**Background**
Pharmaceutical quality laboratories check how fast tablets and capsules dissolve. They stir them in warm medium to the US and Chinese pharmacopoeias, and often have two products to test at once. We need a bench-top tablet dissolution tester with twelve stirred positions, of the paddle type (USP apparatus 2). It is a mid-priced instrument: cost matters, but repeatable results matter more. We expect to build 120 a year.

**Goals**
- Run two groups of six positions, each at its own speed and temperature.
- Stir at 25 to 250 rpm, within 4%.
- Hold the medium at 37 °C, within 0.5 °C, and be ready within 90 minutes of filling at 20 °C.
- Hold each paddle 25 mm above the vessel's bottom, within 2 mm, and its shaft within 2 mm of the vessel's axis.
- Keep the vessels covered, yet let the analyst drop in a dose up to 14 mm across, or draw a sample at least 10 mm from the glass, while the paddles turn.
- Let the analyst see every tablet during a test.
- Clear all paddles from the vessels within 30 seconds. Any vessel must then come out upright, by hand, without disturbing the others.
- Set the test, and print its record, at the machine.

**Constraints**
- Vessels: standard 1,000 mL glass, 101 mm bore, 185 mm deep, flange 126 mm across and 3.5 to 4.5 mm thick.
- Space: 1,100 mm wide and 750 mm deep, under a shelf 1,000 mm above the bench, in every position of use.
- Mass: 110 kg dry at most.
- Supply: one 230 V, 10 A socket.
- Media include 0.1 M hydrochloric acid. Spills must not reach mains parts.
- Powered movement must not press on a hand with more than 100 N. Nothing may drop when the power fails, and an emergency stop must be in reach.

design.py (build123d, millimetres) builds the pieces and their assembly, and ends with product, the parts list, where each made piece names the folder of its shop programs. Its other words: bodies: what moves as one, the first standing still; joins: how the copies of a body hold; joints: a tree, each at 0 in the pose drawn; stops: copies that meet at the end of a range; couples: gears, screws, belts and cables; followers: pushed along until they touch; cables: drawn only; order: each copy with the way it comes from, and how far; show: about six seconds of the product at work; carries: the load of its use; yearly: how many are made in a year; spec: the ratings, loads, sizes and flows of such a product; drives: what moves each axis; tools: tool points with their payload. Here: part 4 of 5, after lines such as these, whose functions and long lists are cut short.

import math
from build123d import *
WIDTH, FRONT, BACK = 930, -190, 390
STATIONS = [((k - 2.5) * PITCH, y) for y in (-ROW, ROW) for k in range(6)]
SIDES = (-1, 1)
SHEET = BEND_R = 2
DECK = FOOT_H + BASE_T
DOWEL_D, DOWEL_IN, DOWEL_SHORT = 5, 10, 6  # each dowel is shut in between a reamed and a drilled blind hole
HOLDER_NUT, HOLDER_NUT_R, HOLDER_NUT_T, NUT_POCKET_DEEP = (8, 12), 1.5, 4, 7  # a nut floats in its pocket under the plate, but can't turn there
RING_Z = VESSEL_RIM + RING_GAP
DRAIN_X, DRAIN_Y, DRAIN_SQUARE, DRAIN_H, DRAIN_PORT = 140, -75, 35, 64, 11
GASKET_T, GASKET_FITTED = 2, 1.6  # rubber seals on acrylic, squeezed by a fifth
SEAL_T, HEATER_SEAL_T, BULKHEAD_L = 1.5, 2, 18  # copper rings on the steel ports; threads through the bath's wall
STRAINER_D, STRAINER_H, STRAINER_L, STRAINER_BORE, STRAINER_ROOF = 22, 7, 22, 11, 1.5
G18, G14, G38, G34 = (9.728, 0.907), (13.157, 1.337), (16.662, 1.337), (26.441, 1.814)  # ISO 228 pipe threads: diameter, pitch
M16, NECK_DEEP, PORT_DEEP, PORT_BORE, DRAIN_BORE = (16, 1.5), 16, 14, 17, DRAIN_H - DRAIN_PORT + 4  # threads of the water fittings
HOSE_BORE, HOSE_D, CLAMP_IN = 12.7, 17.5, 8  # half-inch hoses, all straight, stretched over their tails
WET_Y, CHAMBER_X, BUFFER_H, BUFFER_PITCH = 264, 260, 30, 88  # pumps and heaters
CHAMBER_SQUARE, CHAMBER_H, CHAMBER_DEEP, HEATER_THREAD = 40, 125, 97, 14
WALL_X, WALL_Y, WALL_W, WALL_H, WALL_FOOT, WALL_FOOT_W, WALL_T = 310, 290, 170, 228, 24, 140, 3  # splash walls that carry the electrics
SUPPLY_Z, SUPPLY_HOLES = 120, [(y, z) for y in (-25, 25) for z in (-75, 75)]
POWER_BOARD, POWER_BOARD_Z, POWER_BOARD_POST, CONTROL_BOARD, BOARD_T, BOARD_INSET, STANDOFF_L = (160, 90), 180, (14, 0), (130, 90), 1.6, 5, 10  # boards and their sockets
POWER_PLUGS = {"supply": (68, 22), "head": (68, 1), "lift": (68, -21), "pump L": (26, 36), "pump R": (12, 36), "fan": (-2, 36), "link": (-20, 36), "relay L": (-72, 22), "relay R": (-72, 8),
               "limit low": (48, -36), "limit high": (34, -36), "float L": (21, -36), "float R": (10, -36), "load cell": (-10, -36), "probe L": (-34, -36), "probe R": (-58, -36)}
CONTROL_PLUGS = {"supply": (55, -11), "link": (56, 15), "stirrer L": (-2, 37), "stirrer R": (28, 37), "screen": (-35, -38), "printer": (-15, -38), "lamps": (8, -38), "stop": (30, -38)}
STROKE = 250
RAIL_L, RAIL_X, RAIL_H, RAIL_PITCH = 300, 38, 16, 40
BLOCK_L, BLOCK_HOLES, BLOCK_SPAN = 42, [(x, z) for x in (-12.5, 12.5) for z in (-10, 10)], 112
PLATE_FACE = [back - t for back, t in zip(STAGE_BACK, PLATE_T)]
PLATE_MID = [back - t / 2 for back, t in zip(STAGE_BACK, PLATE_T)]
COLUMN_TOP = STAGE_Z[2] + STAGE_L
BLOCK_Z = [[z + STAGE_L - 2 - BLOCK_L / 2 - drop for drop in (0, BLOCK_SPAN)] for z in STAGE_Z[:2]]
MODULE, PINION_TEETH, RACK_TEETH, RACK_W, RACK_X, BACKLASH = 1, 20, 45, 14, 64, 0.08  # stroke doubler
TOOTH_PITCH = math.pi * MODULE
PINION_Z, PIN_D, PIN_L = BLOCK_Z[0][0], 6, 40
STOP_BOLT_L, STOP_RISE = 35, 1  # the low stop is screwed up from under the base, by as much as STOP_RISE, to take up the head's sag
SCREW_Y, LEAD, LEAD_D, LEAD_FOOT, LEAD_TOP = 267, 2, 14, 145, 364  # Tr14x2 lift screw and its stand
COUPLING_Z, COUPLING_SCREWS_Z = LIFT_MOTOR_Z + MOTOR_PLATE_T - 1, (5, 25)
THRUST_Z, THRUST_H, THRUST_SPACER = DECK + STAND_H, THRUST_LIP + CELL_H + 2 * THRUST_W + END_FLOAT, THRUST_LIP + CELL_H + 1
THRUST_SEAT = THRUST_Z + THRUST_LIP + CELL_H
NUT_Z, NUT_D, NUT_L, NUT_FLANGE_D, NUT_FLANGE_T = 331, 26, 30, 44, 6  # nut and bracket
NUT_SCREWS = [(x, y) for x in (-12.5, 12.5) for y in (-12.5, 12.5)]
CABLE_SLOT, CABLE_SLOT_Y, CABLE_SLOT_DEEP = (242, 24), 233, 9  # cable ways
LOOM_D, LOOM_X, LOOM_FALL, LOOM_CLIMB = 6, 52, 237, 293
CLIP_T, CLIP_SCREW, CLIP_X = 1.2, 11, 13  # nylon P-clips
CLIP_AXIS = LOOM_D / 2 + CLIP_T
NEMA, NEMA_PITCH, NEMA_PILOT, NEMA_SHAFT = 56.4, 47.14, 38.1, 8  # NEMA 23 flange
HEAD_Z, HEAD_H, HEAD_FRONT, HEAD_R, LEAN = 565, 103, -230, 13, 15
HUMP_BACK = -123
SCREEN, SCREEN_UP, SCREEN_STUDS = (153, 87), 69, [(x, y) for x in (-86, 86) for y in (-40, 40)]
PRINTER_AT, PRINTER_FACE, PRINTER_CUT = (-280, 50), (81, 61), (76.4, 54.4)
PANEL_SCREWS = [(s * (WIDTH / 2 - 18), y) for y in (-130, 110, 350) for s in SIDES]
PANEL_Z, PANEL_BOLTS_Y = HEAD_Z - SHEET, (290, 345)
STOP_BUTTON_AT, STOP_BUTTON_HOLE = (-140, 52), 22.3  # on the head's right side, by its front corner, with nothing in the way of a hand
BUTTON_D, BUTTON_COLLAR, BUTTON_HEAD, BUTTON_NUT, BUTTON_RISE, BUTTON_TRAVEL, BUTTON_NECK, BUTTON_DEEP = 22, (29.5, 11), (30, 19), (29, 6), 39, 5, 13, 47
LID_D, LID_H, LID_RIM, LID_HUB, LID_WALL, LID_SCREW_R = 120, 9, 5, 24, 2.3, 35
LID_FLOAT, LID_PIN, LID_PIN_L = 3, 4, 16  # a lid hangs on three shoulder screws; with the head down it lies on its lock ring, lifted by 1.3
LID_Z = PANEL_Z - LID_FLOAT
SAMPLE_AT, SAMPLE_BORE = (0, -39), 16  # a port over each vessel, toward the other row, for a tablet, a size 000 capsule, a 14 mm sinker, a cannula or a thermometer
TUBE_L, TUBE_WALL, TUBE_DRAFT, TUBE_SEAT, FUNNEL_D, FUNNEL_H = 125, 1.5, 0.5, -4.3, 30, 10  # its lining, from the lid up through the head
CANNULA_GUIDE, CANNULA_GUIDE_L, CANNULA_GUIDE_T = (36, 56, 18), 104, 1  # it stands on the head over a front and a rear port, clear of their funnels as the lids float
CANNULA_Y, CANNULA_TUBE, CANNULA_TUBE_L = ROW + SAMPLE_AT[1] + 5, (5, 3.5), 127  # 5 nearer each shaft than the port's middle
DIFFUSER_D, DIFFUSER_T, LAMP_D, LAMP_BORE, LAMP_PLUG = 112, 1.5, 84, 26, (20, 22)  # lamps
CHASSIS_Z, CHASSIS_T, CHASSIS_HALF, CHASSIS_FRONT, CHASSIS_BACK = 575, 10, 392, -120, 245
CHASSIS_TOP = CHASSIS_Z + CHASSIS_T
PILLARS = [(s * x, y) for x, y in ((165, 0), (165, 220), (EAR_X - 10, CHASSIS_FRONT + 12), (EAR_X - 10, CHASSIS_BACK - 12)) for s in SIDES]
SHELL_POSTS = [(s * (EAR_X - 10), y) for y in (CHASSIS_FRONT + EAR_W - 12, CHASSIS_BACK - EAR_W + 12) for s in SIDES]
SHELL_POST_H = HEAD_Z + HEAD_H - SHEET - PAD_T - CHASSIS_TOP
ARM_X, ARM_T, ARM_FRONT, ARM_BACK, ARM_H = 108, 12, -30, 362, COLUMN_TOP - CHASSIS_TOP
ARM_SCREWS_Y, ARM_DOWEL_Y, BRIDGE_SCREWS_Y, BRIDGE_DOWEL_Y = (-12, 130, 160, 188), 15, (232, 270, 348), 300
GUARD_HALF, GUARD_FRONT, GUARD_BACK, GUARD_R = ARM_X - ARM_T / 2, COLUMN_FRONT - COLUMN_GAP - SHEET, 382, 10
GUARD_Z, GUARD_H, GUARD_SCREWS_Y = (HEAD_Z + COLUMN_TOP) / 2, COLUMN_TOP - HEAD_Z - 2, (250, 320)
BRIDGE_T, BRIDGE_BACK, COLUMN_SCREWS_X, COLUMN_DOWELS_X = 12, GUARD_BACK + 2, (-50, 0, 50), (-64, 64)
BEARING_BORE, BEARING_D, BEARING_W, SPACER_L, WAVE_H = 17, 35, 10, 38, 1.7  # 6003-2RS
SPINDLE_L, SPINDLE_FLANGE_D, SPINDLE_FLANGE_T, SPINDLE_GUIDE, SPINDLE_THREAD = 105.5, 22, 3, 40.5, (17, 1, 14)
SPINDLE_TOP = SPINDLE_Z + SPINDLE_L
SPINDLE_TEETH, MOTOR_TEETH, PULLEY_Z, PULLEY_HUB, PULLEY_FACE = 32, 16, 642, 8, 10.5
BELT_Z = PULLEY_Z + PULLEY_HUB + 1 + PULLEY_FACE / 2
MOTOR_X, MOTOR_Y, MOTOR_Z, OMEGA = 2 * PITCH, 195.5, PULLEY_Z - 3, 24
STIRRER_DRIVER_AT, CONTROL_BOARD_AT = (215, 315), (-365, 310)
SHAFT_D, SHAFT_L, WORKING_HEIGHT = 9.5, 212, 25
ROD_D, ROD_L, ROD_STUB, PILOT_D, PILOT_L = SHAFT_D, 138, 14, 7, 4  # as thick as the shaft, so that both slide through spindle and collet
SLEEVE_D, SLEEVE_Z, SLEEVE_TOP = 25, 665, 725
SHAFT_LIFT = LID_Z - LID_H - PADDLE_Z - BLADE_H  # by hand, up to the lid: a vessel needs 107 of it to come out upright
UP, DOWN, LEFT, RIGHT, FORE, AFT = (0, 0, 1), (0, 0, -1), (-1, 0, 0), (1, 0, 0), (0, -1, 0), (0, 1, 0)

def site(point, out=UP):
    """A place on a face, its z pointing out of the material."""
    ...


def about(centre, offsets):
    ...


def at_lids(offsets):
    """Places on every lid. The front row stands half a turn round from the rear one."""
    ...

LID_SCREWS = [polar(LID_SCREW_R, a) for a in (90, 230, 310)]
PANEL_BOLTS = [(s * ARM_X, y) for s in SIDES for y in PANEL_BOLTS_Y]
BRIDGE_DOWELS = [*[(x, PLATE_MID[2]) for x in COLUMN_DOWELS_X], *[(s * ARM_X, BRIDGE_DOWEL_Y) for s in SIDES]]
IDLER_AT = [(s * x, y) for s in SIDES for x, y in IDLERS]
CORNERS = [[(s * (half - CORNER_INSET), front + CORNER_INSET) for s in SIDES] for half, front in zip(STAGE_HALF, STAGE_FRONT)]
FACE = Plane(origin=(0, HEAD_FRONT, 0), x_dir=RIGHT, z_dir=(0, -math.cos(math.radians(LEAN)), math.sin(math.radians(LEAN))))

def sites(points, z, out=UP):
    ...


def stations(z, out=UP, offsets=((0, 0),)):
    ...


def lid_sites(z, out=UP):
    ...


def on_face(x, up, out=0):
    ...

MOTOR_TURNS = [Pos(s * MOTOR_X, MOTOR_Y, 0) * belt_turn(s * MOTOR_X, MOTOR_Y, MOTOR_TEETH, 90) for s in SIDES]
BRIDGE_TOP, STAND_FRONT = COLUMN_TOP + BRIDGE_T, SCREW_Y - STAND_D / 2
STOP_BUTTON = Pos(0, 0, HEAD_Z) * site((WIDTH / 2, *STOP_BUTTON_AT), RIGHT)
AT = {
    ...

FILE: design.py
    "Motor pulley": [p * Pos(0, 0, PULLEY_Z) for p in MOTOR_TURNS],
    "Belt": [Pos(0, 0, BELT_Z) * Rot(0, 90 - s * 90, 0) for s in SIDES],
    # head
    "Head plate": [Pos(0, 0, CHASSIS_Z)],
    "Head arm": [Pos(s * ARM_X, 0, CHASSIS_TOP) for s in SIDES],
    "Arm screw": sites([(s * ARM_X, y) for s in SIDES for y in ARM_SCREWS_Y], CHASSIS_Z, DOWN),
    "Head dowel": [*sites([(s * ARM_X, ARM_DOWEL_Y) for s in SIDES], CHASSIS_TOP - DOWEL_SHORT), *sites(BRIDGE_DOWELS, COLUMN_TOP - DOWEL_IN)],
    "Column guard": [Pos(0, GUARD_FRONT, GUARD_Z) * Rot(0, 90 - s * 90, 0) for s in SIDES],
    "Guard screw": [site((s * (GUARD_HALF - SHEET), y, GUARD_Z), (-s, 0, 0)) for s in SIDES for y in GUARD_SCREWS_Y],
    "Bridge": [Pos(0, 0, COLUMN_TOP)],
    "Bridge screw": sites([*[(s * ARM_X, y) for s in SIDES for y in BRIDGE_SCREWS_Y], *[(x, PLATE_MID[2]) for x in COLUMN_SCREWS_X]], BRIDGE_TOP),
    "Cover top screw": sites(CORNERS[2], BRIDGE_TOP),
    "Shell post": sites(SHELL_POSTS, CHASSIS_TOP),
    "Shell pad": sites(SHELL_POSTS, CHASSIS_TOP + SHELL_POST_H, DOWN),
    "Pillar": sites(PILLARS, PANEL_Z),
    "Pillar screw": sites(PILLARS, CHASSIS_TOP),
    "Under panel": [Pos(0, 0, PANEL_Z)],
    "Panel screw": sites(PANEL_SCREWS, PANEL_Z, DOWN),
    "Panel spacer": sites(PANEL_BOLTS, HEAD_Z),
    "Panel bolt": sites(PANEL_BOLTS, PANEL_Z, DOWN),
    "Lamp board": lid_sites(CHASSIS_Z, DOWN),
    "Lid": lid_sites(LID_Z),
    "Diffuser": lid_sites(LID_Z - DIFFUSER_T),
    "Vapour washer": stations(LID_Z - LID_H + LID_WALL),
    "Lid screw": sites(at_lids(LID_SCREWS), CHASSIS_Z - BOARD_T, DOWN),

    "Port tube": sites(at_lids([SAMPLE_AT]), LID_Z + TUBE_SEAT + TUBE_L, DOWN),
    "Cannula guide": sites([(x, 0) for x, _ in STATIONS[:6]], HEAD_Z + HEAD_H),
    "Cannula tube": sites([(x, s * CANNULA_Y) for x, _ in STATIONS[:6] for s in SIDES], HEAD_Z + HEAD_H + CANNULA_GUIDE[2], DOWN),
    "Stirrer driver": [Pos(s * STIRRER_DRIVER_AT[0], STIRRER_DRIVER_AT[1], HEAD_Z) for s in SIDES],
    "Controller board": [Pos(*CONTROL_BOARD_AT, PANEL_Z + STANDOFF_L)],
    "Head wrap": [Pos(0, 0, HEAD_Z)],
    "Head front": [Pos(0, 0, HEAD_Z)],
    "Head back": [Pos(0, BACK, HEAD_Z)],
    "Hump": [Pos(0, 0, HEAD_Z)],
    "Hump back": [Pos(0, HUMP_BACK, HEAD_Z)],
    "Shell nut": sites(PANEL_SCREWS, HEAD_Z + SHEET),
    "Screen stud": [on_face(x, SCREEN_UP + y, -SHEET) * Rot(180, 0, 0) for x, y in SCREEN_STUDS],
    "Screen": [on_face(0, SCREEN_UP, -SHEET)],
    "Screen nut": [on_face(x, SCREEN_UP + y, -SHEET - 6) * Rot(180, 0, 0) for x, y in SCREEN_STUDS],
    "Printer": [on_face(*PRINTER_AT)],
    "Stop button body": [STOP_BUTTON],
    "Stop button head": [STOP_BUTTON],
    "Stop button nut": [STOP_BUTTON],
    "Stop button contacts": [STOP_BUTTON],
}


def placed(piece, shape):
    return [place * shape for place in AT[piece]]


def every(*pieces):
    return [f"{piece}-{k + 1}" for piece in pieces for k in range(len(AT[piece]))]


def some(piece, first, last=None):
    return every(piece)[first - 1:last or first]


# ================================================================ pieces
WHITE, IVORY, ANODISED = "#f1f2ee paint", "#f6f6f0 plastic", "aluminium"
LIFT_MOTOR = "NEMA stepper motor 23, 56 x 76, D shaft 8, 1.9 N m, 24 V 2.8 A"
STIRRER_MOTOR = "closed-loop NEMA stepper motor 23, 56 x 56, with 1000-line encoder, 1.2 N m, 24 V 2.8 A"
THRUST_BEARING = "angular-contact ball bearing 7000, 10 x 26 x 8"
LEAD_SCREW = "lead screw Tr14x2 with bronze flange nut, ends machined"
RAIL = "profile rail with two carriages, miniature 15, 300 long, 4.61 kN"
BUTTON = "emergency stop button 22 mm, 30 mm head, twist release, 2 NC"


def made(folder, material, finish, **more):
    return {"folder": folder, "material": material, "finish": finish, **more}


def standard(name):
    return {"bought": name}


def stainless(name):
    return {"bought": name, "material": "stainless steel 304", "finish": "stainless steel"}


def unit(name, material, finish, grams, **more):
    return {"bought": name, "material": material, "finish": finish, "grams": grams, **more}


def male(d, pitch, z0, z1, at=(0, 0)):
    return {"male": True, "d": d, "pitch": pitch, "from": [*at, z0], "to": [*at, z1]}


def female(d, pitch, z0, z1, at=(0, 0)):
    return {**male(d, pitch, z0, z1, at), "male": False}


def set_screw_hole(bore, hub, z=PULLEY_HUB / 2 + 1):
    return {"male": False, "d": 4, "pitch": 0.7, "from": [bore / 2, 0, z], "to": [hub / 2, 0, z]}


PIECES = {
    "Base plate": made("base_plate", "aluminium 6061-T6", WHITE),
    "Foot": unit("levelling foot M10 x 25, base 40, 150 kg", "stainless steel", "stainless steel", 85, threads=[male(10, 1.5, 19, DECK - 1)]),
    "Foot nut": standard("ISO4032 M10"),
    "Stop nut": standard("ISO4032 M6"),
    "Stop bolt": standard(f"ISO4017 M6x{STOP_BOLT_L}"),
    "Base dowel": standard("ISO2338 5x20"),
    "Drain guard": made("drain_guard", "aluminium 5052-H32", "aluminium"),
    "Drain guard screw": stainless("ISO7380 M4x8"),
    "Earth washer": unit("serrated lock washer DIN 6798 A 4.3", "spring steel", "zinc steel", 0.12),
    "Earth tag": unit("ring terminal M4, 1.5 mm2, for the earth wire", "copper", "tin", 1),
    "Earth screw": standard("ISO4762 M4x10"),
    "Earth stud": standard("STUD M4x12"),
    "Earth nut": standard("ISO4032 M4"),
    "Stand cheek": made("stand_cheek", "aluminium 6061-T6", "aluminium"),
    "Stand foot screw": standard("ISO4762 M5x25"),
    "Motor plate": made("motor_plate", "aluminium 6061-T6", "aluminium"),
    "Motor plate screw": standard("ISO4762 M4x16"),
    "Lift motor": unit(LIFT_MOTOR, "laminated steel", "black paint", 850),
    "Lift rotor": unit(LIFT_MOTOR, "steel", "ground steel", 200),
    "Lift motor screw": standard("ISO4762 M4x12"),
    "Coupling": unit("flexible shaft coupling 25 x 30, bores 8 and 8, 5 N m", "aluminium", "aluminium", 35, threads=[set_screw_hole(NEMA_SHAFT, 25, z) for z in COUPLING_SCREWS_Z]),
    "Coupling screw": standard("ISO4026 M4x8"),
    "Bearing block": made("bearing_block", "aluminium 6061-T6", "aluminium"),
    "Bearing block screw": standard("ISO4762 M5x35"),
    "Load cell": unit("ring load cell 26 x 15 x 6, 2 kN, full bridge 350 ohm", "stainless steel", "stainless steel", 15),
    "Thrust outer ring": unit(THRUST_BEARING, "bearing steel", "ground steel", 13),
    "Thrust inner ring": unit(THRUST_BEARING, "bearing steel", "ground steel", 6),
    "Bearing cap": made("bearing_cap", "stainless steel 304", "stainless steel"),
    "Cap screw": standard("ISO7380 M3x10"),
    "Lead screw": unit(LEAD_SCREW, "steel", "bright steel", 250, threads=[male(10, 1, 16, THRUST_SEAT + 1 - LEAD_FOOT)]),
    "Thrust spacer": unit("spacer ring 10 x 14 x 10, steel", "steel", "bright steel", 6),
    "Lead screw lock nut": standard("ISO4035 M10x1"),
    "Lead nut": unit(LEAD_SCREW, "bronze", "bronze", 130, threads=[female(4, 0.7, NUT_FLANGE_T, 0, p) for p in NUT_SCREWS]),
    "Lead nut screw": standard("ISO4762 M4x25"),
    "Cable clip": unit("nylon P-clip 6 mm, 10 wide, M4, black", "PA6", "black plastic", 0.65, flexible=True),
    "Clip screw": standard("ISO7380 M4x10"),
    "Spine": made("spine", "aluminium 6061-T6", ANODISED),
    "Spine screw": standard("ISO4762 M8x30"),
    "Middle plate": made("middle_plate", "aluminium 6061-T6", ANODISED),
    "Inner plate": made("inner_plate", "aluminium 6061-T6", ANODISED),
    "Rail": unit(RAIL, "bearing steel", "ground steel", 318),
    "Rail screw": standard("ISO4762 M3x12"),
    "Rail block": unit(RAIL, "bearing steel", "ground steel", 59, threads=[female(3, 0.5, RAIL_H, RAIL_H - 4, p) for p in BLOCK_HOLES]),
    "Block screw": standard("ISO4762 M3x10"),
    "Rack": made("rack", "steel C45", "blackened steel"),
    "Rack screw": standard("ISO4762 M4x12"),
    "Pinion": made("pinion", "phosphor bronze", "bronze"),
    "Pinion pin": unit("hardened dowel pin 6 m6 x 40, steel, ISO 8734", "hardened steel, 60 HRC", "ground steel", 8.9),
    "Flag pin": unit("slotted spring pin ISO 8752 3 x 24, heavy duty", "spring steel", "black steel", 0.8),
    "Lift stop": made("lift_stop", "aluminium 6061-T6", "aluminium"),
    "Lift stop screw": standard("ISO4762 M5x16"),
    "Limit switch": unit("slotted photoelectric limit switch 24 V, 5 mm slot", "PBT", "black plastic", 3),
    "Switch screw": standard("ISO4762 M3x8"),
    "Nut bracket": made("nut_bracket", "aluminium 6061-T6", "aluminium"),
    "Bracket screw": standard("ISO4762 M6x20"),
    "Outer cover": made("outer_cover", "aluminium 6063-T6", WHITE),
    "Middle cover": made("middle_cover", "aluminium 6063-T6", WHITE),
    "Inner cover": made("inner_cover", "aluminium 6063-T6", WHITE),
    "Cover screw": stainless("ISO10642 M3x10"),
    "Cover foot screw": standard("ISO4762 M4x25"),
    "Outer collar": made("outer_collar", "acetal (POM)", IVORY),
    "Middle collar": made("middle_collar", "acetal (POM)", IVORY),
    "Collar screw": stainless("ISO10642 M3x16"),
    "Deck seal": unit("self-adhesive EPDM sponge strip 6 x 3, closed cell", "EPDM foam", "black rubber", 0.4),
    "Housing front": made("housing_front", "aluminium 5052-H32", WHITE),
    "Housing front screw": standard("ISO7380 M4x10"),
    "Grommet": unit("rubber grommet for a 16 mm hole, 16 x 12, 2 mm panel", "rubber", "white rubber", 1.4, flexible=True),
    "Housing wall": made("housing_wall", "aluminium 5052-H32", WHITE),
    "Housing top": made("housing_top", "aluminium 5052-H32", WHITE),
    "Hood nut": standard("CLINCH M4"),
    "Hood screw": standard("ISO4762 M4x20"),
    "Breather": unit("snap-in breather cap for a 12 mm hole", "PA6", "white plastic", 4),
    "Mains inlet": unit("IEC appliance inlet with switch and fuse, C14, 230 V 10 A, fuse T6.3 A, snap-in, 2 mm", "PA6", "black plastic", 27),
    "Cord plug": unit("mains cord 3 x 1.0 mm2 with angled IEC C13 connector and moulded strain relief, 230 V 10 A", "PVC", "white plastic", 25),
    "Fan": unit("axial fan 80 x 80 x 25, 24 V 2 W", "PBT", "black plastic", 80),
    "Fan screw": standard("TAPPING 5x10"),
    "Driver wall": made("driver_wall", "aluminium 5052-H32", "aluminium"),
    "Supply wall": made("supply_wall", "aluminium 5052-H32", "aluminium"),
    "Wall screw": standard("ISO7380 M4x12"),
    "Power supply": unit("enclosed power supply 24 V 350 W, 14.6 A, 215 x 115 x 30", "aluminium", "aluminium", 760, threads=[female(4, 0.7, 0, 4.5, (z, y)) for y, z in SUPPLY_HOLES]),
    "Supply washer": unit("large washer ISO7093 M4, 12 x 1, zinc steel", "steel", "zinc steel", 0.8),
    "Supply screw": standard("ISO7380 M4x8"),
    "Lift driver": unit("stepper driver module 24 V, 4.2 A peak", "aluminium", "black paint", 230),
    "Driver stud": standard("STUD M4x12"),
    "Driver nut": standard("ISO4032 M4"),
    "Standoff": standard("STANDOFF M3x10"),
    "Power board": made("power_board", "FR4", "green plastic"),
    "Board screw": standard("ISO7380 M3x10"),
    "Heater relay": unit("solid state relay 10 A, 24 to 380 V AC, control 3 to 32 V DC", "PBT", "black plastic", 90),
    "Relay screw": standard("ISO4762 M4x12"),
    "Terminal strip": unit("barrier terminal strip, 6 ways, 400 V 15 A", "PBT", "black plastic", 30),
    "Strip screw": standard("ISO4762 M3x12"),
    "Pump buffer": unit("rubber buffer 15 x 30, M4 stud and M4 tapped hole", "rubber", "black rubber", 10, threads=[male(4, 0.7, 0, -10), female(4, 0.7, BUFFER_H, BUFFER_H - 7)]),
    "Pump": unit("magnetic-drive circulation pump 24 V 20 W, 12 L/min, with tacho output", "PP", "black plastic", 450),
    "Pump screw": standard("ISO4762 M4x10"),
    "Heater chamber": made("heater_chamber", "stainless steel 304", "stainless steel"),
    "Chamber screw": standard("ISO4762 M5x25"),
    "Heater seal": unit("flat sealing ring DIN 7603 27 x 32 x 2, copper", "copper", "copper", 4),
    "Heater": unit("screw-in immersion heater G3/4, 230 V 500 W, earthed, with thermal fuse, potted cap and lead, IP67", "stainless steel", "stainless steel", 190, threads=[male(*G34, 0, -HEATER_THREAD)]),
    "Thermostat": unit("bimetal disc thermostat cut-out, 55 C, opens when hot, 250 V 10 A, potted with flying leads, IP67", "phenolic", "black plastic", 8),
    "Thermostat screw": standard("ISO4762 M3x6"),
    "Port seal": unit("flat sealing ring DIN 7603 17 x 21 x 1.5, copper", "copper", "copper", 1.5),
    "Port plug": unit("screw plug DIN908 G3/8, stainless steel, hexagon socket 8", "stainless steel", "stainless steel", 25, threads=[male(*G38, 0, -12)]),
    "Coupling seal": unit("flat sealing ring DIN 7603 14 x 18 x 1.5, copper", "copper", "copper", 1.3),
    "Drain coupling": unit("self-closing drain coupling G1/4 on a 100 mm nipple", "stainless steel", "stainless steel", 130, threads=[male(*G14, 0, -10)]),
    "Hose tail": unit("hose barb fitting G3/8, hose 13 mm, straight, stainless steel", "stainless steel", "stainless steel", 35, threads=[male(*G38, 0, -8)]),
    "Suction hose": unit("silicone hose 12.7 x 17.5", "silicone", "white rubber", 41, tube=HOSE_D),
    "Hose elbow": unit("barbed hose elbow 90 degrees, hose 13 mm, PP", "PP", "white plastic", 4.5),
    "Riser hose": unit("silicone hose 12.7 x 17.5, 44 long", "silicone", "white rubber", 6, tube=HOSE_D),
    "Feed hose": unit("silicone hose 12.7 x 17.5, short", "silicone", "white rubber", 9, tube=HOSE_D),
    "Return hose": unit("silicone hose 12.7 x 17.5, medium", "silicone", "white rubber", 10, tube=HOSE_D),
    "Hose clamp": unit("ear hose clamp 18 mm", "stainless steel", "stainless steel", 3),
    "Bath floor": made("bath_floor", "acrylic", "clear"),
    "Bath front": made("bath_front", "acrylic", "clear"),
    "Bath back": made("bath_back", "acrylic", "clear"),
    "Bath end": made("bath_end", "acrylic", "clear"),
    "Bath divider": made("bath_divider", "acrylic", "clear"),
    "Bath runner": made("bath_runner", "acrylic", "clear"),
    "Runner washer": unit("heavy washer DIN7349 M5, 15 x 2, stainless steel", "stainless steel", "stainless steel", 2.4),
    "Runner screw": stainless("ISO4762 M5x30"),
    "Strainer": made("strainer", "stainless steel 316", "stainless steel"),
    "Drain gasket": unit("flat gasket 16 x 24 x 2", "rubber EPDM", "grey rubber", 0.6),
    "Drain block": made("drain_block", "stainless steel 304", "stainless steel"),
    "Wall gasket": unit("flat gasket 17 x 24 x 2", "rubber EPDM", "grey rubber", 0.6),
    "Return tail": unit("bulkhead hose tail G3/8 x 18, hose 13 mm, stainless steel", "stainless steel", "stainless steel", 55, threads=[male(*G38, 0, -BULKHEAD_L)]),
    "Float switch": unit("side-mounted float switch G3/8, 24 V", "PP", "white plastic", 18, threads=[male(*G38, 0, -BULKHEAD_L)]),
    "Wall nut": unit("hex lock nut G3/8, 22 across flats, 4.5 high", "brass", "nickel", 8.4, threads=[female(*G38, 0, 4.5)]),
    "Probe gasket": unit("flat gasket 10 x 17 x 2", "rubber EPDM", "grey rubber", 0.4),
    "Temperature probe": unit("Pt1000 temperature probe G1/8, class A", "stainless steel", "stainless steel", 24, threads=[male(*G18, 0, -BULKHEAD_L)]),
    "Probe nut": unit("hex lock nut G1/8, 14 across flats, 3.5 high", "brass", "nickel", 3, threads=[female(*G18, 0, 3.5)]),
    "Cheek": made("cheek", "acrylic", "clear"),
    "Cheek screw": stainless("ISO4762 M5x30"),
    "Vessel plate": made("vessel_plate", "acrylic", "clear"),
    "Table dowel": stainless("ISO2338 5x20"),
    "Table insert": standard("INSERT M5x10"),
    "Table screw": unit("shoulder screw 6 x 16, M5, ISO 7379, stainless steel", "stainless steel", "stainless steel", 7.3, threads=[male(5, 0.8, -2.5, -9.5)]),
    "Vessel holder": made("vessel_holder", "acetal (POM)", IVORY),
    "Holder nut": unit("slot nut M3, 8 x 12 x 4, stainless steel", "stainless steel", "stainless steel", 2.8, threads=[female(3, 0.5, 0, -HOLDER_NUT_T)]),
    "Holder screw": stainless("ISO4762 M3x25"),
    "Vessel": unit("dissolution vessel 1,000 mL, USP, borosilicate", "glass", "clear", 440),
    "Lock ring": made("lock_ring", "acetal (POM)", IVORY),
    "Ring cushion": unit("soft silicone sponge ring 108 x 120 x 8, closed cell", "silicone foam", "white rubber", 4),
    "Hub": made("hub", "aluminium 6061-T6", "aluminium"),
    "Hub screw": standard("ISO4762 M4x12"),
    "Spindle": made("spindle", "stainless steel 303", "stainless steel"),
    "Spindle outer ring": standard("BEARING 6003"),
    "Spindle inner ring": standard("BEARING 6003"),
    "Spacer": made("spacer", "aluminium 6061-T6", "aluminium"),
    "Spindle circlip": unit("shaft circlip DIN 471 17 x 1", "spring steel", "black steel", 1, flexible=True),
    "Wave washer": unit("wave spring washer for a 35 mm bearing, 34.6 x 29 x 0.4, 60 N", "spring steel", "bright steel", 1, flexible=True),
    "Hub circlip": unit("bore circlip DIN 472 35 x 1.5", "spring steel", "black steel", 3, flexible=True),
    "Spindle pulley": unit("timing pulley HTD 5M, 32 teeth, 9 mm belt, bore 17", "aluminium", "aluminium", 65, threads=[set_screw_hole(BEARING_BORE, 30)]),
    "Pulley screw": standard("ISO4026 M4x6"),
    "Collet": made("collet", "acetal (POM)", "black plastic"),
    "Sleeve nut": made("sleeve_nut", "acetal (POM)", IVORY),
    "Knob": made("knob", "acetal (POM)", IVORY),
    "Knob screw": stainless("ISO4026 M4x5"),
    "Drive rod": made("drive_rod", "stainless steel 303", "stainless steel"),
    "Paddle shaft": made("paddle_shaft", "stainless steel 316", "stainless steel"),
    "Blade": made("blade", "stainless steel 316", "stainless steel"),
    "Idler post": made("idler_post", "aluminium 6061-T6", "aluminium"),
    "Idler inner ring": standard("BEARING 6201"),
    "Idler outer ring": standard("BEARING 6201"),
    "Idler circlip": unit("shaft circlip DIN 471 12 x 1", "spring steel", "black steel", 0.5, flexible=True),
    "Post screw": standard("ISO10642 M6x20"),
    "Motor bracket": made("motor_bracket", "aluminium 5052-H32", "aluminium"),
    "Mount washer": unit("large washer ISO7093 M4, 12 x 1, zinc steel", "steel", "zinc steel", 0.8),
    "Mount screw": standard("ISO7380 M4x12"),
    "Motor nut": standard("CLINCH M4"),
    "Motor screw": standard("ISO4762 M4x10"),
    "Stirrer motor": unit(STIRRER_MOTOR, "laminated steel", "black paint", 620),
    "Stirrer rotor": unit(STIRRER_MOTOR, "steel", "ground steel", 140),
    "Motor pulley": unit("timing pulley HTD 5M, 16 teeth, 9 mm belt, bore 8", "aluminium", "aluminium", 18, threads=[set_screw_hole(NEMA_SHAFT, 20)]),
    "Belt": unit("timing belt HTD 5M, 9 wide, endless, 1595 long, 319 teeth", "rubber", "black rubber", 49, flexible=True),
    "Head plate": made("head_plate", "aluminium 6061-T6", ANODISED),
    "Head arm": made("head_arm", "aluminium 6061-T6", "aluminium"),
    "Arm screw": standard("ISO4762 M6x20"),
    "Head dowel": standard("ISO2338 5x16"),
    "Column guard": made("column_guard", "aluminium 5052-H32", WHITE),
    "Guard screw": standard("ISO7380 M4x10"),
    "Bridge": made("bridge", "aluminium 6061-T6", "aluminium"),
    "Bridge screw": standard("ISO4762 M6x25"),
    "Cover top screw": standard("ISO4762 M4x20"),
    "Shell post": made("shell_post", "aluminium 6061-T6", "aluminium"),
    "Shell pad": standard("FOOT 10x3"),
    "Pillar": standard("STANDOFF M4x12"),
    "Pillar screw": standard("ISO4762 M4x16"),
    "Under panel": made("under_panel", "aluminium 5052-H32", WHITE),
    "Panel screw": stainless("ISO7380 M4x8"),
    "Panel spacer": unit("aluminium round spacer M5 x 20, plain, outside 10", "aluminium", "aluminium", 3),
    "Panel bolt": stainless("ISO4762 M5x35"),
    "Lamp board": made("lamp_board", "FR4", "white plastic"),
    "Lid": made("lid", "acrylic", IVORY),
    "Diffuser": made("diffuser", "acrylic", "#ffffff plastic"),
    "Vapour washer": made("vapour_washer", "PTFE", "white plastic"),
    "Lid screw": unit("shoulder screw 4 x 16, M3, stainless steel", "stainless steel", "stainless steel", 2.7, threads=[male(3, 0.5, -1.5, -7)]),
    "Port tube": made("port_tube", "PP", IVORY),
    "Cannula guide": made("cannula_guide", "stainless steel 304", "stainless steel"),
    "Cannula tube": unit("stainless steel tube 5 x 0.75, 304, 127 long", "stainless steel", "stainless steel", 10),
    "Stirrer driver": unit("closed-loop stepper driver module 24 V, 5 A peak", "aluminium", "black paint", 250),
    "Controller board": made("controller_board", "FR4", "green plastic"),
    "Head wrap": made("head_wrap", "aluminium 5052-H32", WHITE),
    "Head front": made("head_front", "aluminium 5052-H32", WHITE),
    "Head back": made("head_back", "aluminium 5052-H32", WHITE),
    "Hump": made("hump", "aluminium 5052-H32", WHITE),
    "Hump back": made("hump_back", "aluminium 5052-H32", WHITE),
    "Shell nut": standard("CLINCH M4"),
    "Screen stud": unit("weld stud M3 x 12", "aluminium", "aluminium", 0.3, threads=[male(3, 0.5, 1.5, 12)]),
    "Screen": unit("7 inch colour touchscreen display module 5 V 3 W", "glass", "#2b9be0 plastic", 270),
    "Screen nut": standard("ISO4032 M3"),
    "Printer": unit("thermal panel printer 58 mm, 5 V 8 W", "ABS", "#cfd0c2 plastic", 130),
    "Stop button body": unit(BUTTON, "PA6", "yellow plastic", 14, threads=[male(BUTTON_D, 1.5, -BUTTON_NECK, -0.5)]),
    "Stop button head": unit(BUTTON, "PA6", "red plastic", 9),
    "Stop button nut": unit(BUTTON, "PA6", "grey plastic", 4, threads=[female(BUTTON_D, 1.5, -SHEET - BUTTON_NUT[1], -SHEET)]),
    "Stop button contacts": unit(BUTTON, "PA6", "grey plastic", 28),
}
for piece, threads in {
        "Spindle": [male(*SPINDLE_THREAD[:2], SPINDLE_L - SPINDLE_THREAD[2], SPINDLE_L)], "Sleeve nut": [female(*SPINDLE_THREAD[:2], 0, SPINDLE_TOP - SLEEVE_Z)],
        "Drive rod": [male(6, 1, -ROD_STUB, -PILOT_L - 2)], "Paddle shaft": [female(6, 1, SHAFT_L - ROD_STUB - 2, SHAFT_L - PILOT_L - 1)],
        "Strainer": [male(*M16, -STRAINER_L, -3)], "Drain block": [female(*M16, DRAIN_H - NECK_DEEP, DRAIN_H - GASKET_FITTED)]}.items():
    PIECES[piece]["threads"] = threads

# ================================================================ bodies and joints
TWELVE, TEN = range(1, 13), range(1, 11)
PADDLE = ("Paddle shaft", "Blade", "Drive rod", "Knob", "Knob screw")
ZONES = {"left": (1, [1, 2, 3, 7, 8, 9]), "right": (2, [4, 5, 6, 10, 11, 12])}
BODIES = {
    "frame": ["Base plate-1"],
    "lift screw": every("Lift rotor", "Coupling", "Coupling screw", "Lead screw", "Thrust spacer", "Lead screw lock nut", "Thrust inner ring"),
    "middle stage": [*every("Middle plate", "Middle cover", "Middle collar", "Nut bracket", "Bracket screw", "Lead nut", "Lead nut screw", "Pinion pin", "Flag pin"),
                     *some("Rail", 3, 4), *some("Rail screw", 17, 32), *some("Rail block", 1, 4), *some("Block screw", 1, 16), *some("Cover screw", 9, 16), *some("Collar screw", 5, 8),
                     "Lift stop-2", *some("Lift stop screw", 3, 4)],
    "pinion": ["Pinion-1"],
    "head": [*every("Inner plate", "Inner cover", "Head plate", "Head arm", "Arm screw", "Head dowel", "Bridge", "Bridge screw", "Cover top screw", "Pillar", "Under panel", "Panel screw",
                    "Panel spacer", "Panel bolt", "Lamp board", "Lid screw", "Stirrer driver", "Controller board", "Head wrap", "Head front", "Head back", "Hump", "Hump back",
                    "Shell nut", "Screen stud", "Screen", "Screen nut", "Printer", "Hub", "Hub screw", "Spindle outer ring", "Wave washer", "Hub circlip", "Idler post", "Idler inner ring",
                    "Idler circlip", "Post screw", "Motor bracket", "Mount washer", "Mount screw", "Motor nut", "Motor screw", "Stirrer motor", "Belt", "Column guard", "Guard screw",
                    "Shell post", "Shell pad", "Pillar screw", "Stop button body", "Stop button nut", "Stop button contacts", "Cannula guide", "Cannula tube"),
             *some("Rail block", 5, 8), *some("Block screw", 17, 32), *some("Cover screw", 17, 24), "Rack-2", *some("Rack screw", 4, 6),
             "Earth washer-5", "Earth tag-5", "Earth screw-5", *some("Cable clip", 3, 4), *some("Clip screw", 3, 4),
             *some("Driver stud", 3, 6), *some("Driver nut", 3, 6), *some("Standoff", 6, 9), *some("Board screw", 6, 9)],
    **{f"spindle {k}": [*[f"{p}-{k}" for p in ("Spindle", "Spacer", "Spindle circlip", "Spindle pulley", "Pulley screw", "Collet", "Sleeve nut")], *some("Spindle inner ring", 2 * k - 1, 2 * k)] for k in TWELVE},
    **{f"paddle {k}": [f"{p}-{k}" for p in PADDLE] for k in TWELVE},
    **{f"lid {k}": [f"{p}-{k}" for p in ("Lid", "Diffuser", "Vapour washer", "Port tube")] for k in TWELVE},
    "stop button": ["Stop button head-1"],
    **{f"{side} rotor": [f"Stirrer rotor-{n}", f"Motor pulley-{n}", f"Pulley screw-{12 + n}"] for side, (n, _) in ZONES.items()},
    **{f"idler {k}": [f"Idler outer ring-{k}"] for k in TEN},
}


def hinge(name, on, at, axis=UP):
    return {"name": name, "type": "hinge", "on": on, "moves": name, "at": at, "axis": axis}


JOINTS = [
    {"name": "lift", "type": "slide", "on": "frame", "moves": "middle stage", "at": [0, PLATE_FACE[0], PINION_Z], "axis": UP, "range": [-STROKE / 2, 0]},
    {"name": "head lift", "type": "slide", "on": "middle stage", "moves": "head", "at": [0, PLATE_FACE[1], BLOCK_Z[1][0]], "axis": UP, "range": [-STROKE / 2, 0]},
    hinge("lift screw", "frame", [0, SCREW_Y, THRUST_Z]),
    hinge("pinion", "middle stage", [RACK_X, PLATE_MID[1], PINION_Z], RIGHT),
    *[hinge(f"spindle {k}", "head", [*STATIONS[k - 1], CHASSIS_TOP]) for k in TWELVE],
    # With its sleeve nut eased a shaft slides and turns freely: up to free its vessel or to wait above the medium, down until the knob sets its depth.
    # Hand-tight, the collet holds about 0.5 N m and 120 N at any height, against 0.05 N m and 2 N at work.
    *[{"name": f"shaft height {k}", "type": "turn-slide", "on": f"spindle {k}", "moves": f"paddle {k}", "at": [*STATIONS[k - 1], SPINDLE_TOP], "axis": UP, "range": [0, SHAFT_LIFT],
       "holds_by": [f"Collet-{k}", f"Drive rod-{k}"]} for k in TWELVE],
    *[{"name": f"lid {k}", "type": "slide", "on": "head", "moves": f"lid {k}", "at": [*STATIONS[k - 1], LID_Z], "axis": UP, "range": [0, LID_FLOAT]} for k in TWELVE],
    {"name": "stop button", "type": "slide", "on": "head", "moves": "stop button", "at": [WIDTH / 2 + BUTTON_RISE, STOP_BUTTON_AT[0], HEAD_Z + STOP_BUTTON_AT[1]], "axis": LEFT, "range": [0, BUTTON_TRAVEL]},
    *[hinge(f"{side} rotor", "head", [s * MOTOR_X, MOTOR_Y, MOTOR_Z]) for side, s in zip(ZONES, SIDES)],
    *[hinge(f"idler {k}", "head", [*IDLER_AT[k - 1], BELT_Z]) for k in TEN],
]
ROLL = 360 / (PINION_TEETH * TOOTH_PITCH)
COUPLES = [
    {"follows": "lift screw", "drive": "lift", "ratio": -360 / LEAD, "between": ["Lead screw-1", "Lead nut-1"], "unit": True},
    {"follows": "pinion", "drive": "lift", "ratio": -ROLL, "between": ["Pinion-1", "Rack-1"]},
    {"follows": "head lift", "drive": "pinion", "ratio": -1 / ROLL, "between": ["Rack-2", "Pinion-1"]},
]
for side, (n, (first, *others)) in ZONES.items():
    belted = {"drive": f"spindle {first}", "belt": f"Belt-{n}"}
    COUPLES += [{"follows": f"{side} rotor", "between": [f"Motor pulley-{n}", f"Spindle pulley-{first}"], **belted},
                *[{"follows": f"spindle {k}", "between": [f"Spindle pulley-{k}", f"Spindle pulley-{first}"], **belted} for k in others],
                *[{"follows": f"idler {k}", "between": [f"Idler outer ring-{k}", f"Spindle pulley-{first}"], "crossed": True, **belted} for k in range(5 * n - 4, 5 * n + 1)]]


def pairs(how, these, those):
    """Joins each of these to its share of those."""
    return [[copy, those[k * len(those) // len(these)], how] for k, copy in enumerate(these)]


# Bath seams and diffusers are solvent-cemented. Shell, hood, blades and cannula guides are TIG welded and dressed flush; the screen's studs are capacitor-discharge welded.
# The metal-to-metal screws of the lift and the belt drives go in with medium threadlocker; none touches acrylic.
# The paddles' threads stay dry: stirring tightens them, and a hand undoes them.
JOINS = [
    *pairs("glue", every("Bath front", "Bath back", "Bath end", "Bath divider", "Bath runner"), ["Bath floor-1"]),
    *[[a, b, "glue"] for a in every("Bath end", "Bath divider") for b in ("Bath front-1", "Bath back-1")],
    *pairs("glue", every("Shell pad"), every("Shell post")), *pairs("glue", every("Deck seal"), ["Base plate-1"]),
    *pairs("glue", every("Diffuser"), every("Lid")), *pairs("rests", every("Port tube"), every("Lid")),
    *pairs("weld", every("Cannula tube"), every("Cannula guide")), *pairs("rests", every("Cannula guide"), ["Head wrap-1"]),
    *pairs("weld", every("Head front", "Head back", "Hump", "Hump back"), ["Head wrap-1"]), ["Hump-1", "Head front-1", "weld"], ["Hump back-1", "Hump-1", "weld"],
    *pairs("weld", every("Screen stud"), ["Head front-1"]), ["Housing top-1", "Housing wall-1", "weld"], *pairs("weld", every("Blade"), every("Paddle shaft")),
    ["Flag pin-1", "Middle plate-1", "press"], *pairs("press", every("Spindle inner ring"), every("Spindle")),
    *pairs("press", every("Earth stud"), ["Housing wall-1", "Housing front-1"]), *pairs("press", every("Pillar"), ["Under panel-1"]),
    *pairs("press", every("Hood nut"), ["Housing wall-1"]), *pairs("press", every("Shell nut"), ["Head wrap-1"]), *pairs("press", every("Motor nut"), every("Motor bracket")),
    *pairs("press", every("Driver stud"), ["Driver wall-1", "Under panel-1", "Under panel-1"]), *pairs("press", every("Standoff"), ["Driver wall-1", "Under panel-1"]),
    ["Cord plug-1", "Mains inlet-1", "press"],  # held by its contacts' springs, and pulled out by hand
    ["Mains inlet-1", "Housing wall-1", "snap"], ["Breather-1", "Housing top-1", "snap"], *pairs("snap", every("Grommet"), ["Housing front-1"]), ["Printer-1", "Head front-1", "snap"],
    *[join for n in (1, 2) for hose, ends in (("Suction", (f"Hose tail-{3 * n}", f"Hose elbow-{n}")), ("Riser", (f"Hose elbow-{n}", f"Pump-{n}")),
                                                 ("Feed", (f"Pump-{n}", f"Hose tail-{3 * n - 2}")), ("Return", (f"Return tail-{n}", f"Hose tail-{3 * n - 1}")))
      for join in pairs("press", ends, [f"{hose} hose-{n}"])],
    *pairs("crimp", every("Hose clamp"), [f"{hose} hose-{n}" for n in (1, 2) for hose in ("Suction", "Riser", "Feed", "Return")]),
    *pairs("press", every("Table insert"), every("Cheek")), *[["Vessel plate-1", copy, "rests"] for copy in every("Cheek", "Bath front", "Bath back", "Bath end", "Bath divider")],
    *pairs("rests", every("Vessel"), every("Vessel holder")), *pairs("press", every("Ring cushion"), every("Lock ring")),
    *pairs("rests", every("Ring cushion"), every("Vessel")),  # each cushion also presses its ring up under the holder's lips; the ring is turned out by hand
]


# ================================================================ order of assembly
def put(copies, way=UP, travel=None, **more):
    return {"put": [copies] if isinstance(copies, str) else copies, "from": way, "travel": travel or 60, **more}


def first(*copies):
    return {"put": list(copies)}


def group(name, *steps):
    return {"group": name, "steps": list(steps)}


def from_both_sides(copies, travel=20):
    half = len(copies) // 2
    return [put(copies[:half], LEFT, travel), put(copies[half:], RIGHT, travel)]


def rails_on(k):
    """Each rail comes with its two blocks; they are slid down for the upper screws."""
    return [step for n in (2 * k + 1, 2 * k + 2) for step in (
        put([f"Rail-{n}", *some("Rail block", 2 * n - 1, 2 * n)], FORE), put(some("Rail screw", 8 * n - 7, 8 * n - 4), FORE, 30),
        put(some("Rail screw", 8 * n - 3, 8 * n), FORE, 30, aside={f"Rail block-{2 * n - 1}": [0, 0, -160], f"Rail block-{2 * n}": [0, 0, -110]}))]


def spindle_unit(k):
    lower, upper = ([f"Spindle inner ring-{n}", f"Spindle outer ring-{n}"] for n in (2 * k - 1, 2 * k))
    return group(f"spindle unit {k}", first(f"Spindle-{k}"), put(lower, UP, 110), put(f"Spacer-{k}", UP, 100), put(upper), put(f"Spindle circlip-{k}"),
                 put(f"Hub-{k}", DOWN, 80), put(f"Wave washer-{k}"), put(f"Hub circlip-{k}"))


def toward(place):
    return [round(v, 4) for v in Plane(place).z_dir]


def sealed(seal, fitting, way, travel=None):
    return [put(seal, way), put(fitting, way, travel)]


def earthed(first, last, fastener, way=UP):
    return [put(some("Earth washer", first, last), way, 20), put(some("Earth tag", first, last), way, 20), put(fastener, way, 20)]


def heater_unit(n, s):
    return group(f"heater unit {n}", first(f"Heater chamber-{n}"), *sealed(f"Heater seal-{n}", f"Heater-{n}", UP, 100),
                 *sealed(f"Port seal-{3 * n - 2}", f"Hose tail-{3 * n - 2}", (-s, 0, 0)), *sealed(f"Port seal-{3 * n - 1}", f"Hose tail-{3 * n - 1}", FORE),
                 *sealed(f"Port seal-{6 + n}", f"Port plug-{n}", (s, 0, 0)), *sealed(f"Coupling seal-{n}", f"Drain coupling-{n}", AFT),
                 put(f"Thermostat-{n}", AFT), put(some("Thermostat screw", 2 * n - 1, 2 * n), AFT),
                 put(f"Feed hose-{n}", (-s, 0, 0)), put(some("Hose clamp", 8 * n - 3, 8 * n - 2), (-s, 0, 0), 80), put(f"Return hose-{n}", FORE), put(some("Hose clamp", 8 * n - 1, 8 * n), FORE, 90))


def motor_unit(n):
    return group(f"motor unit {n}", first(f"Motor bracket-{n}"), put(some("Motor nut", 4 * n - 3, 4 * n)), put([f"Stirrer motor-{n}", f"Stirrer rotor-{n}"], DOWN, 90), put(some("Motor screw", 4 * n - 3, 4 * n), DOWN, 70),
                 put(f"Motor pulley-{n}"), put(f"Pulley screw-{12 + n}", toward(AT["Pulley screw"][11 + n])))


def vessel_in(k):
    """A vessel goes in upright from the front, under the raised head, and its ring locks it."""
    return [{"put": [f"Vessel-{k}"], "path": [[0, 0, 205], [0, -400, 0]]},
            group(f"ring {k}", first(f"Lock ring-{k}"), put(f"Ring cushion-{k}", DOWN, 20)),
            {"put": [f"@ring {k}"], "path": [[0, 0, 30], [0, -400, 0]], "turn": {"at": [*STATIONS[k - 1], RING_Z], "axis": UP, "angle": 45}}]


OUT_OF_FACE, INTO_FACE = tuple(FACE.z_dir), tuple(-FACE.z_dir)
ORDER = [
    first("Base plate-1"), put(every("Foot nut"), DOWN), put(every("Foot"), DOWN), put("Stop nut-1", DOWN), put("Stop bolt-1", DOWN), put(every("Base dowel")), *earthed(1, 4, some("Earth screw", 1, 4)),
    group("screw unit", first("Bearing block-1"), put("Load cell-1"), put(["Thrust outer ring-1", "Thrust inner ring-1"]), put(["Thrust outer ring-2", "Thrust inner ring-2"]), put("Bearing cap-1"), put(every("Cap screw")),
          put(["Lead screw-1", "Lead nut-1"]), put("Thrust spacer-1", DOWN), put("Lead screw lock nut-1", DOWN), put("Lead screw lock nut-2", DOWN)),
    group("lift drive", first("Motor plate-1"), put(["Lift motor-1", "Lift rotor-1"], DOWN), put(every("Lift motor screw"), DOWN, 90), put("Coupling-1"), *from_both_sides(every("Stand cheek")),
          *from_both_sides(every("Motor plate screw")), put("@screw unit"), put(every("Bearing block screw"), UP, 40), put(every("Coupling screw"), FORE), put(some("Cable clip", 1, 2), FORE), put(some("Clip screw", 1, 2), FORE)),
    put("@lift drive"), put(every("Stand foot screw"), DOWN),
    group("middle plate", first("Middle plate-1"), put("Pinion-1", FORE), put("Pinion pin-1", RIGHT), put("Flag pin-1", AFT), put("Nut bracket-1", FORE), put(every("Bracket screw"), AFT),
          put("Lift stop-2", AFT), put(some("Lift stop screw", 3, 4), AFT)),
    group("inner plate", first("Inner plate-1"), put("Rack-2", AFT), put(some("Rack screw", 4, 6), FORE)),
    group("stages", first("Spine-1"), *rails_on(0), put("Rack-1", FORE), put(some("Rack screw", 1, 3), AFT), put(every("Limit switch"), FORE), put(every("Switch screw"), FORE),
          put("Lift stop-1", FORE), put(some("Lift stop screw", 1, 2), FORE), put("@middle plate", FORE), put(some("Block screw", 1, 16), FORE), *rails_on(1), {"put": ["@inner plate"], "path": [[0, -4, 0], [0, 0, 200]]}, put(some("Block screw", 17, 32), FORE)),
    put("@stages", UP, 340), put(every("Spine screw"), DOWN), put(every("Lead nut screw")),
    *[step for k, name in ((2, "Inner cover-1"), (1, "Middle cover-1"), (0, "Outer cover-1")) for step in (put(name, FORE, 180), *from_both_sides(some("Cover screw", 8 * k + 1, 8 * k + 8)))],
    put(every("Cover foot screw"), DOWN), put("Outer collar-1", UP, 300), put(some("Collar screw", 1, 4), UP, 20), put("Middle collar-1", UP, 160), put(some("Collar screw", 5, 8), UP, 20),
    group("driver wall", first("Driver wall-1"), put([*some("Driver stud", 1, 2), *some("Standoff", 1, 5)], RIGHT), put("Lift driver-1", LEFT), put(some("Driver nut", 1, 2), LEFT),
          put("Power board-1", LEFT), put(some("Board screw", 1, 5), LEFT)),
    group("supply wall", first("Supply wall-1"), put("Power supply-1", RIGHT), put(every("Supply washer"), LEFT), put(every("Supply screw"), LEFT)),
    *[group(f"pump {n}", first(f"Pump-{n}"), put(f"Hose clamp-{8 * n - 4}", DOWN)) for n in (1, 2)],
    put(every("Pump buffer")), put("@pump 1", UP, 240), put("@pump 2", UP, 240), put(every("Pump screw")),
    *[step for n, s in zip((1, 2), SIDES) for step in (heater_unit(n, s), put(f"@heater unit {n}", (s, 0, 0), 40))], put(every("Chamber screw"), DOWN),
    group("housing front", first("Housing front-1"), put("Earth stud-2", FORE), *earthed(7, 7, "Earth nut-2", AFT), put(every("Grommet"), FORE, 20)),
    put(every("Deck seal")), {"put": ["@housing front"], "path": [[0, 0, 2], [0, -60, 0]]}, put(every("Housing front screw")),
    put("@driver wall", UP, 250), put("@supply wall", UP, 250), put(every("Wall screw")), put(every("Heater relay", "Terminal strip")), put(every("Relay screw", "Strip screw")),
    group("bath", first("Bath floor-1"), *from_both_sides(every("Bath end")), put("Bath divider-1"), put("Bath front-1", FORE), put("Bath back-1", AFT), put(every("Bath runner"), DOWN),
          put(every("Strainer"), UP, 220), put(every("Drain gasket"), DOWN), put(every("Drain block"), DOWN),
          *sealed(every("Wall gasket", "Probe gasket"), every("Return tail", "Float switch", "Temperature probe"), AFT, 80), put(every("Wall nut", "Probe nut"), FORE, 70)),
    {"put": ["@bath"], "path": [[0, -20, 0], [0, 0, 300]]}, put(every("Runner washer"), DOWN), put(every("Runner screw"), DOWN), *sealed(["Port seal-3", "Port seal-6"], ["Hose tail-3", "Hose tail-6"], AFT),
    *[step for n in (1, 2) for step in (group(f"elbow {n}", first(f"Hose elbow-{n}"), put(f"Riser hose-{n}"), put(f"Hose clamp-{8 * n - 5}")), put(f"@elbow {n}", DOWN),
                                        put(f"Hose clamp-{8 * n - 6}", FORE), put(f"Hose clamp-{8 * n - 7}", AFT))],
    {"put": every("Suction hose"), "in_place": "threaded"},  # through its clamps, which wait loose on the tails; every clamp is pinched only once its hose is home
    put(every("Drain guard"), DOWN), put(every("Drain guard screw"), DOWN),
    group("hood", first("Housing wall-1"), put("Housing top-1"), put(every("Hood nut"), UP, 10), put("Mains inlet-1", AFT), put("Fan-1", FORE), put(every("Fan screw"), AFT),
          put("Earth stud-1", AFT), *earthed(6, 6, "Earth nut-1", FORE)),
    put("@hood", AFT, 220),  # it is wired while it stands behind the base, on the slack of its four leads
    put(every("Hood screw"), DOWN), put("Breather-1"), put("Cord plug-1", AFT),
    put(every("Cheek"), UP, 250), put(every("Cheek screw"), DOWN), put(every("Table dowel", "Table insert")),
    group("table", first("Vessel plate-1"), put(every("Vessel holder")), put(every("Holder nut"), DOWN), put(every("Holder screw"))),  # the screws stay half a turn loose until the spindles are in
    put("@table"), put(every("Table screw")),
    *[spindle_unit(k) for k in TWELVE], motor_unit(1), motor_unit(2),
    *[group(f"paddle {k}", first(f"Paddle shaft-{k}"), put(f"Blade-{k}", DOWN)) for k in TWELVE],
    *[group(f"lid {k}", first(f"Lid-{k}"), put(f"Vapour washer-{k}"), put(f"Diffuser-{k}")) for k in TWELVE],
    group("under panel", first("Under panel-1"), put([*some("Driver stud", 3, 6), *some("Standoff", 6, 9), *every("Pillar")], DOWN), put(every("Stirrer driver", "Controller board")),
          put([*some("Driver nut", 3, 6), *some("Board screw", 6, 9)])),
    group("chassis", first("Head plate-1"), put(some("Head dowel", 1, 2)), put(every("Head arm")), put(every("Arm screw"), DOWN), *[put(f"@spindle unit {k}") for k in TWELVE], put(every("Hub screw")),
          put(every("Spindle pulley")), *[put(f"Pulley screw-{k}", toward(AT["Pulley screw"][k - 1]), 20) for k in TWELVE],
          put(every("Idler post", "Shell post")), put(every("Post screw"), DOWN), put(every("Shell pad")), *[put([f"Idler inner ring-{k}", f"Idler outer ring-{k}"]) for k in TEN], put(every("Idler circlip")),
          put("@motor unit 1", UP, 100), put("@motor unit 2", UP, 100), put(every("Mount washer")), put(every("Mount screw")),
          {"put": every("Belt"), "in_place": "wound"},  # each endless belt is laid on from above, and its motor is slid back to tension it
          put(every("Column guard"), UP, 80), put(some("Guard screw", 1, 2), RIGHT, 20), put(some("Guard screw", 3, 4), LEFT, 20),
          put(some("Head dowel", 5, 6)), put("Bridge-1"), put(some("Bridge screw", 1, 6)), *earthed(5, 5, "Earth screw-5"), put(some("Cable clip", 3, 4)), put(some("Clip screw", 3, 4)),
          put(every("Lamp board"), DOWN), put("@under panel", DOWN, 90), put(every("Pillar screw")),
          *[{"put": some("Panel spacer", 2 * k + 1, 2 * k + 2), "path": [[s * 20, 0, 0], [0, 0, 100]]} for k, s in enumerate(SIDES)], put(every("Panel bolt"), DOWN),
          *[put(f"@lid {k}", DOWN) for k in TWELVE], put(every("Lid screw"), DOWN)),
    put(some("Head dowel", 3, 4)), put("@chassis", UP, 260), put([*some("Bridge screw", 7, 9), *every("Cover top screw")]),
    group("shell", first("Head wrap-1"), put("Hump-1"), put("Hump back-1"), put("Head front-1", FORE, 90), put("Head back-1", AFT), put(every("Screen stud"), INTO_FACE, 20),
          *[{"put": every("Shell nut")[k::2], "path": [[0, 0, 5], [-s * 40, 0, 0], [0, 0, -40]]} for k, s in enumerate(SIDES)],
          put("Screen-1", INTO_FACE, 20), put(every("Screen nut"), INTO_FACE, 20), put("Printer-1", OUT_OF_FACE),
          put(["Stop button body-1", "Stop button head-1"], RIGHT), put("Stop button nut-1", LEFT), put("Stop button contacts-1", LEFT)),
    put("@shell", UP, 200), put(every("Panel screw"), DOWN), put(every("Port tube"), UP, 130),
    *[step for k in range(1, 7) for step in (group(f"cannula guide {k}", first(f"Cannula guide-{k}"), put(some("Cannula tube", 2 * k - 1, 2 * k), UP, 140)), put(f"@cannula guide {k}", UP, 140))],

    # Before the vessels go in, the head comes half way down. A plug gauge, held in each spindle in turn, centres the holder under it,
    # and a straight driver locks its four screws from above, with 133 of room. A station is trimmed again in the same way.
    *[step for k in reversed(TWELVE) for step in vessel_in(k)],
    # With the bath full and warm, a spanner under the base's rear edge sets the stop bolt so that all twelve lids float on their rings, and locks it. The knobs are set after that.
    *[{"put": [f"@paddle {k}"], "path": [[0, 0, -55], [0, -400, 0]]} for k in reversed(TWELVE)],  # as the user changes them: each is held up to its spindle, and its rod is screwed in from above
    put(every("Drive rod"), UP, 160), put(every("Collet"), UP, 80), put(every("Sleeve nut"), UP, 80), put(every("Knob")), put(every("Knob screw"), AFT, 20),
]


# ================================================================ cables
def way(body, corners, radius):
    """Points and directions along straight runs that are joined by bends."""
    corners = [Vector(c) for c in corners]
    runs = [(b - a).normalized() for a, b in zip(corners, corners[1:])]
    points = [(corners[0], runs[0])]
    for corner, before, after in zip(corners[1:], runs, runs[1:]):
        reach = radius * math.tan(math.radians(before.get_angle(after)) / 2)
        points += [(p, d) for p, d in ((corner - before * reach, before), (corner + after * reach, after)) if (p - points[-1][0]).length > 0.5]
    if (corners[-1] - points[-1][0]).length > 0.5:
        points.append((corners[-1], runs[-1]))
    return [[body, [round(v, 2) for v in p], [round(v, 3) for v in d]] for p, d in points]


def cable(d, colour, *corners, body="frame"):
    return {"d": d, "finish": f"{colour} rubber", "through": way(body, corners, 3.2 * d)}


def loom(s, colour, start, end):
    """From the power board under the covers, up to a clip on the bearing block, round a loop that rolls at half the head's speed, and up to a clip on the bridge."""
    x, rise, bend, high = s * LOOM_X, s * CLIP_X, 3.2 * LOOM_D, BRIDGE_TOP + CLIP_AXIS
    loop = (LOOM_CLIMB - LOOM_FALL) / 2
    return {"d": LOOM_D, "finish": f"{colour} rubber", "through": [
        *way("frame", [*start, (s * 110, LOOM_RISE, 190), (s * 110, LOOM_RISE, SLOT_Z), (rise, LOOM_RISE, SLOT_Z), (rise, LOOM_RISE, 246), (x, LOOM_FALL, 246), (x, LOOM_FALL, 246 - bend)], bend),
        *way("middle stage", [(x, LOOM_FALL, 196 + loop), (x, LOOM_FALL, 196), (x, LOOM_CLIMB, 196), (x, LOOM_CLIMB, 196 + loop)], loop),
        *way("head", [(x, LOOM_CLIMB, COLUMN_TOP - 40), (x, LOOM_CLIMB, high), (x - 46, LOOM_CLIMB, high), *end], bend)]}


LOOM_RISE, SLOT_Z, TAG_Z = STAND_FRONT - CLIP_AXIS, DECK - CABLE_SLOT_DEEP + 3, DECK + 3
PLUGS, FRONT_LANE, REAR_LANE = -WALL_X - STANDOFF_L - 9, 199, 381.5
BOARD_TOP, STRIP_TOP, RELAY_TOP, HEATER_TOP = PANEL_Z + STANDOFF_L + 9, DECK + 16, DECK + 23, DECK + CHAMBER_H + HEATER_SEAL_T + 32


def power_plug(name, x):
    """Out of a plug on the power board, as far as x."""
    y, z = WALL_Y - POWER_PLUGS[name][0], DECK + POWER_BOARD_Z + POWER_PLUGS[name][1]
    return [(PLUGS, y, z), (x, y, z)]


def from_board(name, z, x=-365):
    """On from there, to a height in the lane behind the housing's front."""
    return [*power_plug(name, x), (x, FRONT_LANE, z)]


def swung_from_board(name, z):
    """The same for a thick cable, which needs wider bends."""
    plug, (x, y, level) = power_plug(name, -340)
    return [plug, (x, y, level), (-400, y + 18, level - 11), (-400, FRONT_LANE, z)]


def control_plug(name, z):
    """Up out of a plug on the controller board."""
    return [(*about(CONTROL_BOARD_AT, [CONTROL_PLUGS[name]])[0], high) for high in (BOARD_TOP, z)]


def tag_end(n):
    return tuple((AT["Earth tag"][n - 1] * Pos(19, 0, 2.5)).position)
